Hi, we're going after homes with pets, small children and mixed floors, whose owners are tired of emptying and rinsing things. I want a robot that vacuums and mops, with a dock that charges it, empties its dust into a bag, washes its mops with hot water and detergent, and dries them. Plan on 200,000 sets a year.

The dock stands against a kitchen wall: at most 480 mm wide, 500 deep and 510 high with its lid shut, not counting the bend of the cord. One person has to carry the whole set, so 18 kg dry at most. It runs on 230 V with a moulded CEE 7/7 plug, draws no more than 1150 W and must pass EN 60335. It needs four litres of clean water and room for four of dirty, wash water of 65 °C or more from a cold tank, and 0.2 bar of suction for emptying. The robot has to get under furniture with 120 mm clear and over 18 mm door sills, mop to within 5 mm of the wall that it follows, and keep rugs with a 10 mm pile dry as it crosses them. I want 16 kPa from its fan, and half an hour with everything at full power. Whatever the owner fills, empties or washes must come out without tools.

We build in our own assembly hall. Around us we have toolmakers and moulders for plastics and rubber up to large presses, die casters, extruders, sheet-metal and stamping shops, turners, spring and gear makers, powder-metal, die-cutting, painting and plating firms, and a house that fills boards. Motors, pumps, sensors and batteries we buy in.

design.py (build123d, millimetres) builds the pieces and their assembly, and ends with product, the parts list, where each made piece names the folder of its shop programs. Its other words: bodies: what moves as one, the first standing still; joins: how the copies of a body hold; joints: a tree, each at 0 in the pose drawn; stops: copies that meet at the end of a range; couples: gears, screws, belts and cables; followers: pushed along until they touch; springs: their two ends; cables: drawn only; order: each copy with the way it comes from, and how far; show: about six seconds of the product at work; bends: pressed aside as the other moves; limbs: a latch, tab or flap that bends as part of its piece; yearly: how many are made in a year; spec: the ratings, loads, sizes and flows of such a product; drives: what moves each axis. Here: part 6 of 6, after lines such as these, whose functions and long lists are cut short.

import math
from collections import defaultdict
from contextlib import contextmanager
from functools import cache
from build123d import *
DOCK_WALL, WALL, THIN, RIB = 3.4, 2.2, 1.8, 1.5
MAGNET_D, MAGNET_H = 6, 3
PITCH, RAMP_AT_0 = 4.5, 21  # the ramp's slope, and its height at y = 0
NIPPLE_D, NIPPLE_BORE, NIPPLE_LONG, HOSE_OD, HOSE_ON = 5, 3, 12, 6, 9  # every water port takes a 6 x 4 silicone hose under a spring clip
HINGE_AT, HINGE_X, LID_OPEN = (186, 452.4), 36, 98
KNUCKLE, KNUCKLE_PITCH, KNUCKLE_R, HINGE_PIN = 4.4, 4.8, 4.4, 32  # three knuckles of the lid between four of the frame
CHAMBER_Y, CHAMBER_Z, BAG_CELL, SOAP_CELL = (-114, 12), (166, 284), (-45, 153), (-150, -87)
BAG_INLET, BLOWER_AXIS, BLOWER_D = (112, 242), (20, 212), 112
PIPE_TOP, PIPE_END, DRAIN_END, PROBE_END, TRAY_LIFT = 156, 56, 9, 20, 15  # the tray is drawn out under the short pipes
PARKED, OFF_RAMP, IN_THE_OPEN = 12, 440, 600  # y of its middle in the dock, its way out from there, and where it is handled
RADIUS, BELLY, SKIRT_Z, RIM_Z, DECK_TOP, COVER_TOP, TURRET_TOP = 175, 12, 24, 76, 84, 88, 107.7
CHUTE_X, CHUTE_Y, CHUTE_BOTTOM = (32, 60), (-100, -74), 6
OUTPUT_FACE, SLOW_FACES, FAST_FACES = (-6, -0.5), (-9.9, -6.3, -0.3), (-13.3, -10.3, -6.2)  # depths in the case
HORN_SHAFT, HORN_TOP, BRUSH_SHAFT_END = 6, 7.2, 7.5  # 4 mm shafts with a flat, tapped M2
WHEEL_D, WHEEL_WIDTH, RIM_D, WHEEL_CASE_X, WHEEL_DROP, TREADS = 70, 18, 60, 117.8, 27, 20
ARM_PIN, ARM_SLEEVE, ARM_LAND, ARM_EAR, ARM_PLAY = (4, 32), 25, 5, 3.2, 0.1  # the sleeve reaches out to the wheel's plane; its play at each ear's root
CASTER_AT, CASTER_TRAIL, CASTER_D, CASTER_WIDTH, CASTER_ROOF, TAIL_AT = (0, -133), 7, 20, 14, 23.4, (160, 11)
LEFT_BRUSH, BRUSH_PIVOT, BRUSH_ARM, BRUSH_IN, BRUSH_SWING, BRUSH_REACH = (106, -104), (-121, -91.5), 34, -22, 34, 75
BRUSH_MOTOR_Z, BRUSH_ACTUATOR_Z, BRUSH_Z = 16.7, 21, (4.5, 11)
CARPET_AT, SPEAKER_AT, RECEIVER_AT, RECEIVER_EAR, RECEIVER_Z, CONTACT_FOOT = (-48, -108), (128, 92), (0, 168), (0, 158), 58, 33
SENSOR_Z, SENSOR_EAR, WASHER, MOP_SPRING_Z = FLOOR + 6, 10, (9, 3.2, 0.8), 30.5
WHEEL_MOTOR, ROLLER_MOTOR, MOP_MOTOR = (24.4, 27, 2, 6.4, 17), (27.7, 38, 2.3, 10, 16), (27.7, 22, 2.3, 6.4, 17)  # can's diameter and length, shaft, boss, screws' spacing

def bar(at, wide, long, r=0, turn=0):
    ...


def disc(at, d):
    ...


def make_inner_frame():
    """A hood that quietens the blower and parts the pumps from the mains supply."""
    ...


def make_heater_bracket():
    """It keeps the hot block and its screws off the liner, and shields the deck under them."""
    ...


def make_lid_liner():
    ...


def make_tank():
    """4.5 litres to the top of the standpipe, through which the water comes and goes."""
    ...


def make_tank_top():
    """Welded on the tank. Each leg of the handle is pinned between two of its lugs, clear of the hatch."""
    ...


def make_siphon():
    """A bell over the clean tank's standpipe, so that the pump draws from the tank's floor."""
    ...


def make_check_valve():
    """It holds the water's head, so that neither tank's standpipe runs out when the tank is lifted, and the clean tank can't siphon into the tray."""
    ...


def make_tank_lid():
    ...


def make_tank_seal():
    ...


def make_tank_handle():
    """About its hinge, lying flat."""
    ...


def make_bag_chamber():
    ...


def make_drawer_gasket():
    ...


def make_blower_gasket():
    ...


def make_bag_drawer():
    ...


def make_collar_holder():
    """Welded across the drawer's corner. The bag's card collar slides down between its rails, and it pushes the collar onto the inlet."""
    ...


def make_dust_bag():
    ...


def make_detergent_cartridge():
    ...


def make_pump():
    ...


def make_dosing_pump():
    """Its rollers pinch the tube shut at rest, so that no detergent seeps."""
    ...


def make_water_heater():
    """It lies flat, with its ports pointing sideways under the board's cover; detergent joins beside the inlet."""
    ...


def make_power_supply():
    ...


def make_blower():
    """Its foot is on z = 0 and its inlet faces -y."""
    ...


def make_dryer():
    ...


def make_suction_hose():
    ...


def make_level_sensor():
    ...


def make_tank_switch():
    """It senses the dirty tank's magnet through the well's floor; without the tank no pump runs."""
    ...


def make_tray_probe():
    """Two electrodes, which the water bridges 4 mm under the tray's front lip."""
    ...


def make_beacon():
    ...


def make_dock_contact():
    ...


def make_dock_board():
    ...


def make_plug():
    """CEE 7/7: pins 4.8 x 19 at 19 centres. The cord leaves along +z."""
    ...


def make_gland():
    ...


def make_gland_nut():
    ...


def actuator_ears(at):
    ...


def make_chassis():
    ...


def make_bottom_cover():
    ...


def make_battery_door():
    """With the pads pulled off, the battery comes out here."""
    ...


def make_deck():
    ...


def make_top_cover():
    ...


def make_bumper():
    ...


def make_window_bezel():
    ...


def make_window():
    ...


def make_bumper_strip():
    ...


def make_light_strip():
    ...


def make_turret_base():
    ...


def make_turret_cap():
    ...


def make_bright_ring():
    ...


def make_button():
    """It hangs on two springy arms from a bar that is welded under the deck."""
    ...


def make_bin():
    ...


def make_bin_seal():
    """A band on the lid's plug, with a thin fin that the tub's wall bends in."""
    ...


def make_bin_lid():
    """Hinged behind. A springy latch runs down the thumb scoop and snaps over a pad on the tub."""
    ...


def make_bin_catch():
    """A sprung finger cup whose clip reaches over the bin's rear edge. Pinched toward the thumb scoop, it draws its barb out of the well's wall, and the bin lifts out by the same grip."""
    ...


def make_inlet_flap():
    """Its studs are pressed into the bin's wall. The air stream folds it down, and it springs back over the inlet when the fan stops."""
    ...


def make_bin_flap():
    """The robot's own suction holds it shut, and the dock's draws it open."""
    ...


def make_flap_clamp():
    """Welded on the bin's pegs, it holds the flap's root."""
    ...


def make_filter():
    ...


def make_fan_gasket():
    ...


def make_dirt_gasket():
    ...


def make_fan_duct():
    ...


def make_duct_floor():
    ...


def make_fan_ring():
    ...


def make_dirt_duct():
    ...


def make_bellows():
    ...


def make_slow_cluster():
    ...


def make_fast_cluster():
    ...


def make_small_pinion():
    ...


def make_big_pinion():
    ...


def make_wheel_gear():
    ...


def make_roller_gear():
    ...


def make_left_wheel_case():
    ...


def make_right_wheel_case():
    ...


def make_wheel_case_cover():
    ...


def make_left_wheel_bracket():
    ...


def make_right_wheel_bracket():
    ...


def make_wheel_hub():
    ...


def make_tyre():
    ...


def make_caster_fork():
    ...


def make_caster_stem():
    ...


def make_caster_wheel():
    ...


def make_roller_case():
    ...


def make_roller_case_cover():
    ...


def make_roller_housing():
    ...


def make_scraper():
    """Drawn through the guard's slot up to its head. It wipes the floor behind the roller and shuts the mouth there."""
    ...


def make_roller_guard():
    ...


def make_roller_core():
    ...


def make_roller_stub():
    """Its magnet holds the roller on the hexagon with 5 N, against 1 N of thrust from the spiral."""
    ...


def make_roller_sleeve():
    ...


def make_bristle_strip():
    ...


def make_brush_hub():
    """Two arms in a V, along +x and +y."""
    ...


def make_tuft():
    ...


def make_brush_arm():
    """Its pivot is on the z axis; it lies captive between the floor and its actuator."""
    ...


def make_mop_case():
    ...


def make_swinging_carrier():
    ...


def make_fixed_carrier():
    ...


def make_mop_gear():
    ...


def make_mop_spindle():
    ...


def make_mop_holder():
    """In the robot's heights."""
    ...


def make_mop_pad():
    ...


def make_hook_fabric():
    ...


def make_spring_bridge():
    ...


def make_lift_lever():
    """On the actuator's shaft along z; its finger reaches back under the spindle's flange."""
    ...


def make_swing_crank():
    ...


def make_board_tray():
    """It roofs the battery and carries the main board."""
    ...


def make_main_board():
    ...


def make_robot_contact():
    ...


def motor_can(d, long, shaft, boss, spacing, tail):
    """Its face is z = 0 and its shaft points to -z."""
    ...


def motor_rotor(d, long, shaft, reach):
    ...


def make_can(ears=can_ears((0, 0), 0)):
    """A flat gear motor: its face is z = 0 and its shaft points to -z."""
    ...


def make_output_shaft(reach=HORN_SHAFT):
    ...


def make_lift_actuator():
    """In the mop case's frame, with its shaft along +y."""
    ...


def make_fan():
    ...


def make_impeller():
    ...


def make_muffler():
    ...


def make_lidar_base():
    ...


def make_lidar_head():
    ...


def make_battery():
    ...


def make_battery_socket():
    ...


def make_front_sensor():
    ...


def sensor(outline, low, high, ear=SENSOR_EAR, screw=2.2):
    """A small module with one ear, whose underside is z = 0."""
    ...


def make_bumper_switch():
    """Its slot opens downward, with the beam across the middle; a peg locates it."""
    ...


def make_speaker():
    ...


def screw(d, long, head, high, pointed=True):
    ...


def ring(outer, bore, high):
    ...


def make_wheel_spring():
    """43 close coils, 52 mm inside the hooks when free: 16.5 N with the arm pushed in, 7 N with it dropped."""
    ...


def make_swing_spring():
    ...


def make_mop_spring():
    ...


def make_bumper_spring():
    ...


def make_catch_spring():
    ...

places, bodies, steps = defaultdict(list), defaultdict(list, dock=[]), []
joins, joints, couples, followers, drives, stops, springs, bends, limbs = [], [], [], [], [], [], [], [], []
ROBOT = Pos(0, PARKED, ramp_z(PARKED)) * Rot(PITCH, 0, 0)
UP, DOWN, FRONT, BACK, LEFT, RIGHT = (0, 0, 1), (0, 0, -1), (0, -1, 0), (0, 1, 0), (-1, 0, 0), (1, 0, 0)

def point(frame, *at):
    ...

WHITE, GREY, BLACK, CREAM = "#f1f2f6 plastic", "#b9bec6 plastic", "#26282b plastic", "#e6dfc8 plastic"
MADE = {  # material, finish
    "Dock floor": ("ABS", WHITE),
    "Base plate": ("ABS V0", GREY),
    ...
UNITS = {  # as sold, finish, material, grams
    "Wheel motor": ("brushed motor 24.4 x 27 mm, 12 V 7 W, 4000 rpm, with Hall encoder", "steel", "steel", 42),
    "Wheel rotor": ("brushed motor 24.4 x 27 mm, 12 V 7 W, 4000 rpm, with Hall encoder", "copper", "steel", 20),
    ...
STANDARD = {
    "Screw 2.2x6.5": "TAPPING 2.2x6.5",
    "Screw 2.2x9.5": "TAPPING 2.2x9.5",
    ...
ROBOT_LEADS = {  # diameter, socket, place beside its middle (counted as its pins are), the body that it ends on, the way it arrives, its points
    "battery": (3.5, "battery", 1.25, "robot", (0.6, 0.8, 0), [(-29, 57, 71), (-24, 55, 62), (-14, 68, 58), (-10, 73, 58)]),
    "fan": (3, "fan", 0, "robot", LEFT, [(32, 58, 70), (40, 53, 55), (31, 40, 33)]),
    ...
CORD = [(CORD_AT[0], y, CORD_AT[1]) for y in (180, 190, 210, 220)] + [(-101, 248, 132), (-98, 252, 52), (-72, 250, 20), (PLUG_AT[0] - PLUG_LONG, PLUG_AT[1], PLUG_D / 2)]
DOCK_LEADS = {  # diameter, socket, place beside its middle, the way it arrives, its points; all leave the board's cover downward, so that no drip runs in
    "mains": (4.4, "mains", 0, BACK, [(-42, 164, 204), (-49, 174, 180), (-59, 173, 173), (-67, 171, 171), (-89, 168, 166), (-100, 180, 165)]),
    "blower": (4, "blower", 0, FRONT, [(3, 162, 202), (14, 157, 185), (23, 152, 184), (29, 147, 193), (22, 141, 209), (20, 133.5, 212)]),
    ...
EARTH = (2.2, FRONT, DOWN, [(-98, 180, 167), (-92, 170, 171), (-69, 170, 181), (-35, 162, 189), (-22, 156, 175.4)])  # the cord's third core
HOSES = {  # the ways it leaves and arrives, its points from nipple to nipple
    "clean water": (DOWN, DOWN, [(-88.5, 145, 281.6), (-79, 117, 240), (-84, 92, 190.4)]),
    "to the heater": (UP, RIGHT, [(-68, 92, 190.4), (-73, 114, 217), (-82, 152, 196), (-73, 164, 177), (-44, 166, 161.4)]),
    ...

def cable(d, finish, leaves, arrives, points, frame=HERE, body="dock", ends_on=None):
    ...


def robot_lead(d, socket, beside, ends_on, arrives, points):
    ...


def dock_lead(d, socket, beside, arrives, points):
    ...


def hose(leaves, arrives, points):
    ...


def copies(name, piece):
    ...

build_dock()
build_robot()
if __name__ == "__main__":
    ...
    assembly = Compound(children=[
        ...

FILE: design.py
        *copies("Lid liner", make_lid_liner()),  # Lid liner
        *copies("Inner frame", make_inner_frame()),  # Inner frame
        *copies("Heater bracket", make_heater_bracket()),  # Heater bracket
        *copies("Clean tank", make_tank()),  # Clean tank
        *copies("Dirty tank", make_tank()),  # Dirty tank
        *copies("Siphon", make_siphon()),  # Siphon
        *copies("Tank top", make_tank_top()),  # Tank top
        *copies("Tank lid", make_tank_lid()),  # Tank lid
        *copies("Tank seal", make_tank_seal()),  # Tank seal
        *copies("Tank handle", make_tank_handle()),  # Tank handle
        *copies("Bag chamber", make_bag_chamber()),  # Bag chamber
        *copies("Drawer gasket", make_drawer_gasket()),  # Drawer gasket
        *copies("Blower gasket", make_blower_gasket()),  # Blower gasket
        *copies("Bag drawer", make_bag_drawer()),  # Bag drawer
        *copies("Collar holder", make_collar_holder()),  # Collar holder
        *copies("Dock contact", make_dock_contact()),  # Dock contact
        *copies("Dock board", make_dock_board()),  # Dock board
        *copies("Chassis", make_chassis()),  # Chassis
        *copies("Bottom cover", make_bottom_cover()),  # Bottom cover
        *copies("Battery door", make_battery_door()),  # Battery door
        *copies("Deck", make_deck()),  # Deck
        *copies("Top cover", make_top_cover()),  # Top cover
        *copies("Bumper", make_bumper()),  # Bumper
        *copies("Bumper strip", make_bumper_strip()),  # Bumper strip
        *copies("Window bezel", make_window_bezel()),  # Window bezel
        *copies("Window", make_window()),  # Window
        *copies("Light strip", make_light_strip()),  # Light strip
        *copies("Turret base", make_turret_base()),  # Turret base
        *copies("Turret cap", make_turret_cap()),  # Turret cap
        *copies("Bright ring", make_bright_ring()),  # Bright ring

        *copies("Button", make_button()),  # Button
        *copies("Bin", make_bin()),  # Bin
        *copies("Bin lid", make_bin_lid()),  # Bin lid
        *copies("Bin seal", make_bin_seal()),  # Bin seal
        *copies("Bin catch", make_bin_catch()),  # Bin catch
        *copies("Bin flap", make_bin_flap()),  # Bin flap
        *copies("Inlet flap", make_inlet_flap()),  # Inlet flap
        *copies("Flap clamp", make_flap_clamp()),  # Flap clamp
        *copies("Fan gasket", make_fan_gasket()),  # Fan gasket
        *copies("Dirt gasket", make_dirt_gasket()),  # Dirt gasket
        *copies("Fan duct", make_fan_duct()),  # Fan duct
        *copies("Duct floor", make_duct_floor()),  # Duct floor
        *copies("Fan ring", make_fan_ring()),  # Fan ring
        *copies("Dirt duct", make_dirt_duct()),  # Dirt duct
        *copies("Bellows", make_bellows()),  # Bellows
        *copies("Slow cluster", make_slow_cluster()),  # Slow cluster
        *copies("Fast cluster", make_fast_cluster()),  # Fast cluster
        *copies("Small pinion", make_small_pinion()),  # Small pinion
        *copies("Big pinion", make_big_pinion()),  # Big pinion
        *copies("Wheel gear", make_wheel_gear()),  # Wheel gear
        *copies("Roller gear", make_roller_gear()),  # Roller gear
        *copies("Mop gear", make_mop_gear()),  # Mop gear
        *copies("Left wheel case", make_left_wheel_case()),  # Left wheel case
        *copies("Right wheel case", make_right_wheel_case()),  # Right wheel case
        *copies("Wheel case cover", make_wheel_case_cover()),  # Wheel case cover
        *copies("Left wheel bracket", make_left_wheel_bracket()),  # Left wheel bracket
        *copies("Right wheel bracket", make_right_wheel_bracket()),  # Right wheel bracket
        *copies("Wheel hub", make_wheel_hub()),  # Wheel hub
        *copies("Tyre", make_tyre()),  # Tyre
        *copies("Caster fork", make_caster_fork()),  # Caster fork
        *copies("Caster wheel", make_caster_wheel()),  # Caster wheel
        *copies("Roller case", make_roller_case()),  # Roller case
        *copies("Roller case cover", make_roller_case_cover()),  # Roller case cover
        *copies("Roller housing", make_roller_housing()),  # Roller housing
        *copies("Roller guard", make_roller_guard()),  # Roller guard
        *copies("Scraper", make_scraper()),  # Scraper
        *copies("Roller core", make_roller_core()),  # Roller core
        *copies("Roller stub", make_roller_stub()),  # Roller stub
        *copies("Roller sleeve", make_roller_sleeve()),  # Roller sleeve
        *copies("Brush hub", make_brush_hub()),  # Brush hub
        *copies("Brush arm", make_brush_arm()),  # Brush arm
        *copies("Mop case", make_mop_case()),  # Mop case
        *copies("Swinging carrier", make_swinging_carrier()),  # Swinging carrier
        *copies("Fixed carrier", make_fixed_carrier()),  # Fixed carrier
        *copies("Mop spindle", make_mop_spindle()),  # Mop spindle
        *copies("Mop holder", make_mop_holder()),  # Mop holder
        *copies("Hook fabric", make_hook_fabric()),  # Hook fabric
        *copies("Mop pad", make_mop_pad()),  # Mop pad
        *copies("Spring bridge", make_spring_bridge()),  # Spring bridge
        *copies("Lift lever", make_lift_lever()),  # Lift lever
        *copies("Swing crank", make_swing_crank()),  # Swing crank
        *copies("Board tray", make_board_tray()),  # Board tray
        *copies("Main board", make_main_board()),  # Main board
        *copies("Robot contact", make_robot_contact()),  # Robot contact
        *copies("Wheel spring", make_wheel_spring()),  # Wheel spring
        *copies("Swing spring", make_swing_spring()),  # Swing spring
        *copies("Mop spring", make_mop_spring()),  # Mop spring
        *copies("Bumper spring", make_bumper_spring()),  # Bumper spring
        *copies("Catch spring", make_catch_spring()),  # Catch spring
        *copies("Wheel motor", motor_can(*WHEEL_MOTOR, 4)),  # Wheel motor
        *copies("Wheel rotor", motor_rotor(*WHEEL_MOTOR[:3], THIN - FAST_FACES[0] + 0.3)),  # Wheel rotor
        *copies("Roller motor", motor_can(*ROLLER_MOTOR, 2)),  # Roller motor
        *copies("Roller rotor", motor_rotor(*ROLLER_MOTOR[:3], THIN - SLOW_FACES[0] + 0.3)),  # Roller rotor
        *copies("Mop motor", motor_can(*MOP_MOTOR, 2)),  # Mop motor
        *copies("Mop rotor", motor_rotor(*MOP_MOTOR[:3], THIN - FAST_FACES[0] + 0.3)),  # Mop rotor
        *copies("Brush motor", make_can()),  # Brush motor
        *copies("Brush shaft", make_output_shaft(BRUSH_MOTOR_Z - BRUSH_SHAFT_END)),  # Brush shaft
        *copies("Swing actuator", make_can()),  # Swing actuator
        *copies("Swing shaft", make_output_shaft()),  # Swing shaft
        *copies("Brush actuator", make_can(actuator_ears((0, 0)))),  # Brush actuator
        *copies("Brush actuator shaft", make_output_shaft()),  # Brush actuator shaft
        *copies("Lift actuator", make_lift_actuator()),  # Lift actuator
        *copies("Lift shaft", make_output_shaft()),  # Lift shaft
        *copies("Fan", make_fan()),  # Fan
        *copies("Impeller", make_impeller()),  # Impeller
        *copies("Muffler", make_muffler()),  # Muffler
        *copies("Lidar", make_lidar_base()),  # Lidar
        *copies("Lidar head", make_lidar_head()),  # Lidar head
        *copies("Battery", make_battery()),  # Battery
        *copies("Battery socket", make_battery_socket()),  # Battery socket
        *copies("Front sensor", make_front_sensor()),  # Front sensor
        *copies("Cliff sensor", sensor(bar((0, 0), 10, 6, 1), BELLY + 0.5 - SENSOR_Z, 3)),  # Cliff sensor
        *copies("Carpet sensor", sensor(disc((0, 0), 12), BELLY + 0.5 - SENSOR_Z, 3)),  # Carpet sensor
        *copies("Optical switch", sensor(bar((0, 0), 10, 6, 1), 0, 5)),  # Optical switch
        *copies("Bumper switch", make_bumper_switch()),  # Bumper switch
        *copies("Docking receiver", sensor(bar((0, 0), 7, 17, 1), 0, 8, math.dist(RECEIVER_AT, RECEIVER_EAR), 2.9)),  # Docking receiver
        *copies("Speaker", make_speaker()),  # Speaker
        *copies("Filter", make_filter()),  # Filter
        *copies("Bristle strip", make_bristle_strip()),  # Bristle strip
        *copies("Tuft", make_tuft()),  # Tuft
        *copies("Pump", make_pump()),  # Pump
        *copies("Dosing pump", make_dosing_pump()),  # Dosing pump
        *copies("Water heater", make_water_heater()),  # Water heater
        *copies("Power supply", make_power_supply()),  # Power supply
        *copies("Blower", make_blower()),  # Blower
        *copies("Dryer", make_dryer()),  # Dryer
        *copies("Suction hose", make_suction_hose()),  # Suction hose
        *copies("Mains plug", make_plug()),  # Mains plug
        *copies("Check valve", make_check_valve()),  # Check valve
        *copies("Duckbill valve", make_check_valve()),  # Duckbill valve
        *copies("Dip pipe", ring(NIPPLE_D, NIPPLE_D - 1, PIPE_TOP - DRAIN_END)),  # Dip pipe
        *copies("Spout", ring(NIPPLE_D, NIPPLE_D - 1, PIPE_TOP - PIPE_END)),  # Spout
        *copies("Hose clip", ring(HOSE_OD + 1, HOSE_OD, 4)),  # Hose clip
        *copies("Tray probe", make_tray_probe()),  # Tray probe
        *copies("Tank switch", make_tank_switch()),  # Tank switch
        *copies("Level sensor", make_level_sensor()),  # Level sensor
        *copies("Beacon", make_beacon()),  # Beacon
        *copies("Dust bag", make_dust_bag()),  # Dust bag
        *copies("Detergent cartridge", make_detergent_cartridge()),  # Detergent cartridge
        *copies("Ball", Sphere(3)),  # Ball
        *copies("Bin pin", ring(2, 0, 16)),  # Bin pin
        *copies("Pin 3x20", ring(3, 0, 20)),  # Pin 3x20
        *copies("Pin 3x32", ring(3, 0, HINGE_PIN)),  # Pin 3x32
        *copies("Pin 4x32", ring(ARM_PIN[0], 0, ARM_PIN[1])),  # Pin 4x32
        *copies("Caster stem", make_caster_stem()),  # Caster stem
        *copies("Washer", ring(*WASHER)),  # Washer
        *copies("Bearing 6802 outer", ring(24, 18.1, 5)),  # Bearing 6802 outer
        *copies("Bearing 6802 inner", ring(17.9, 15, 5)),  # Bearing 6802 inner
        *copies("Bearing 6800 outer", ring(19, 13.1, 5)),  # Bearing 6800 outer
        *copies("Bearing 6800 inner", ring(12.9, 10, 5)),  # Bearing 6800 inner
        *copies("Screw 2.2x6.5", screw(2.2, 6.5, 4.2, 1.8)),  # Screw 2.2x6.5
        *copies("Screw 2.2x9.5", screw(2.2, 9.5, 4.2, 1.8)),  # Screw 2.2x9.5
        *copies("Screw 2.2x22", screw(2.2, 22, 4.2, 1.8)),  # Screw 2.2x22
        *copies("Screw 2.9x6.5", screw(2.9, 6.5, 5.5, 2.4)),  # Screw 2.9x6.5
        *copies("Screw 2.9x9.5", screw(2.9, 9.5, 5.5, 2.4)),  # Screw 2.9x9.5
        *copies("Screw 2.9x13", screw(2.9, 13, 5.5, 2.4)),  # Screw 2.9x13
        *copies("Screw 3.5x13", screw(3.5, 13, 6.65, 2.9)),  # Screw 3.5x13
        *copies("Screw M2x4", screw(2, 4, 4, 1.6, pointed=False)),  # Screw M2x4
        *copies("Screw M2.5x5", screw(2.5, 5, 5, 2.1, pointed=False)),  # Screw M2.5x5
        *copies("Pin 2x16", ring(2, 0, 16)),  # Pin 2x16
        *copies("Magnet 6x3", ring(MAGNET_D, 0, MAGNET_H)),  # Magnet 6x3
        *copies("Magnet 4x3", ring(4, 0, 3)),  # Magnet 4x3
        *copies("Tank O ring", Torus(8, 1)),  # Tank O ring
        *copies("Cord gland", make_gland()),  # Cord gland
        *copies("Gland nut", make_gland_nut()),  # Gland nut
    ])

pieces = {name: {"folder": "tank" if name.endswith(" tank") else name.lower().replace(" ", "_"), "material": material, "finish": finish} for name, (material, finish) in MADE.items()}
pieces |= {name: {"bought": sold, "finish": finish, "material": material, "grams": grams} for name, (sold, finish, material, grams) in UNITS.items()}
pieces |= {name: {"bought": sold} for name, sold in STANDARD.items()}
for name in ("Dock contact", "Tuft", "Bristle strip"):
    pieces[name]["flexible"] = True
# All metric screws come with a locking patch, and the gears run in grease.
for name, (*_, spacing) in (("Wheel motor", WHEEL_MOTOR), ("Roller motor", ROLLER_MOTOR), ("Mop motor", MOP_MOTOR)):
    pieces[name]["threads"] = [{"male": False, "d": 2.5, "pitch": 0.45, "from": [0, side * spacing / 2, 0], "to": [0, side * spacing / 2, 4]} for side in (-1, 1)]
for name, reach in (("Swing shaft", HORN_SHAFT), ("Lift shaft", HORN_SHAFT), ("Brush shaft", BRUSH_MOTOR_Z - BRUSH_SHAFT_END)):
    pieces[name]["threads"] = [{"male": False, "d": 2, "pitch": 0.4, "from": [0, 0, -reach], "to": [0, 0, 5 - reach]}]

LIFTED, CRANKED = (next(j["range"][1] for j in joints if j["name"] == name) for name in ("left lift lever", "swing crank"))


def driving(mm, lidar):
    turn = round(360 * mm / (math.pi * WHEEL_D))
    return {"robot.slide": mm, "left wheel": turn, "right wheel": -turn, "caster wheel": round(turn * WHEEL_D / CASTER_D), "tail wheel": round(turn * WHEEL_D / CASTER_D), "lidar": lidar}


def cleaning(turns):
    return {"roller": -1080 * turns, "left brush": -360 * turns, "right brush": 360 * turns, "left mop": 360 * turns, "right mop": -360 * turns, "fan": 1800 * turns}


def mops_at(lever):
    return {"left lift lever": lever, "right lift lever": lever}


product = {
    "name": "Robot vacuum and mop with washing dock",
    "yearly": 200000,
    "pieces": pieces, "bodies": bodies, "joins": joins, "joints": joints, "stops": stops, "couples": couples, "followers": followers,
    "limbs": limbs, "springs": springs, "bends": bends, "drives": drives, "order": steps,
    # Dock rails: 230 V, 6.3 A from the cord through fuse F1; 20 V, 3 A from the power supply through F2; 5 V, 1 A and 3.3 V, 0.1 A from U1 and U2.
    #   Blower 3 A: 16 A relay K1 and a varistor. Water heater 4.4 A, dryer 0.3 A: relays K2, K3; never K1 and K2 together. Leads "blower", "heater", "dryer".
    #   The cord's earth core goes to the heater's tab. The clean pump's flow sets the water's heat: about 45 degrees at 0.48 l/min, 75 at 0.24.
    #   The controller trims that flow to the thermistor at the heater's outlet (lead "water heat"), and opens K2 above 80 degrees.
    #   Pumps 0.3 A each: low-side MOSFETs; leads "clean pump", "waste pump", "dosing pump".
    #   Charging 2 A: high-side MOSFET; leads "plus contact", "minus contact".
    #   Controller inputs: "clean level", "dirty level", "tank switch", "tray probe"; "beacon" carries the infrared link to the robot, both ways.
    # Robot rails: 14.4 V, 9 A from the battery's socket through F1 (lead "battery", with the thermistor), and through Q1 to all motors; 5 V, 3 A and 3.3 V, 0.5 A.
    #   Wheels 0.7 A at most: DRV8871 bridges; leads "left / right wheel motor" (with the encoders).
    #   Roller 1.8 A, side brushes 0.5 A at most: DRV8870 bridges, whose shunts the controller reads to stop on a jam; leads "roller motor", "left / right brush".
    #   Fan 4.9 A and mops 0.7 A, with drivers of their own: 14.4 V, speed out and pulses in; leads "fan", "left / right mop motor".
    #   Lift and swing servos 0.4 A: 5 V and a pulse; leads "left / right mop lift", "mop swing", "brush swing".
    #   Lidar and front sensor: 5 V and a serial line each to the processor A1. Cliff, carpet, bumper, wheel drop and mop index sensors: 3.3 V and one input each, on leads of their names.
    #   The button works SW1, which switches the robot on, and opens Q1 through a flip-flop at each press; "receiver" is the link to the dock; the speaker hangs on an amplifier.
    #   The contacts feed a BQ24610, which charges the pack at 2 A to 16.8 V by itself.
    "cables": [*(wire for lead in ROBOT_LEADS.values() for wire in robot_lead(*lead)), *(wire for lead in DOCK_LEADS.values() for wire in dock_lead(*lead)),
               cable(6, WHITE, BACK, RIGHT, CORD), cable(EARTH[0], "#9acd32 plastic", *EARTH[1:]), *(hose(*run) for run in HOSES.values())],
    "show": [{"move": mops_at(LIFTED) | {"lidar": 360}, "seconds": 0.5},
             {"move": driving(OFF_RAMP, 1440) | {"robot.turn": PITCH}, "seconds": 1.7},
             {"move": mops_at(0) | {"lidar": 1800}, "seconds": 0.5},
             {"move": driving(OFF_RAMP + 80, 2520) | cleaning(2), "seconds": 1, "steady": True},
             {"move": driving(OFF_RAMP + 160, 3240) | cleaning(4) | {"swing crank": CRANKED, "brush swing": -BRUSH_SWING}, "seconds": 1, "steady": True},
             {"move": driving(OFF_RAMP + 220, 3960) | cleaning(6) | {"swing crank": 0, "brush swing": 0, "lid": LID_OPEN}, "seconds": 1, "steady": True}],
    "spec": {"size": [431, None, 462], "grams": 15900,
             "volts": 230, "watts": 1150, "hot": {"Water heater-1": 110},
             "flows": [{"of": "air", "bar": 0.2, "bore": 20, "in": point(ROBOT, sum(CHUTE_X) / 2, sum(CHUTE_Y) / 2, 0), "out": [BAG_INLET[0], CHAMBER_Y[1], BAG_INLET[1]]}]},
}
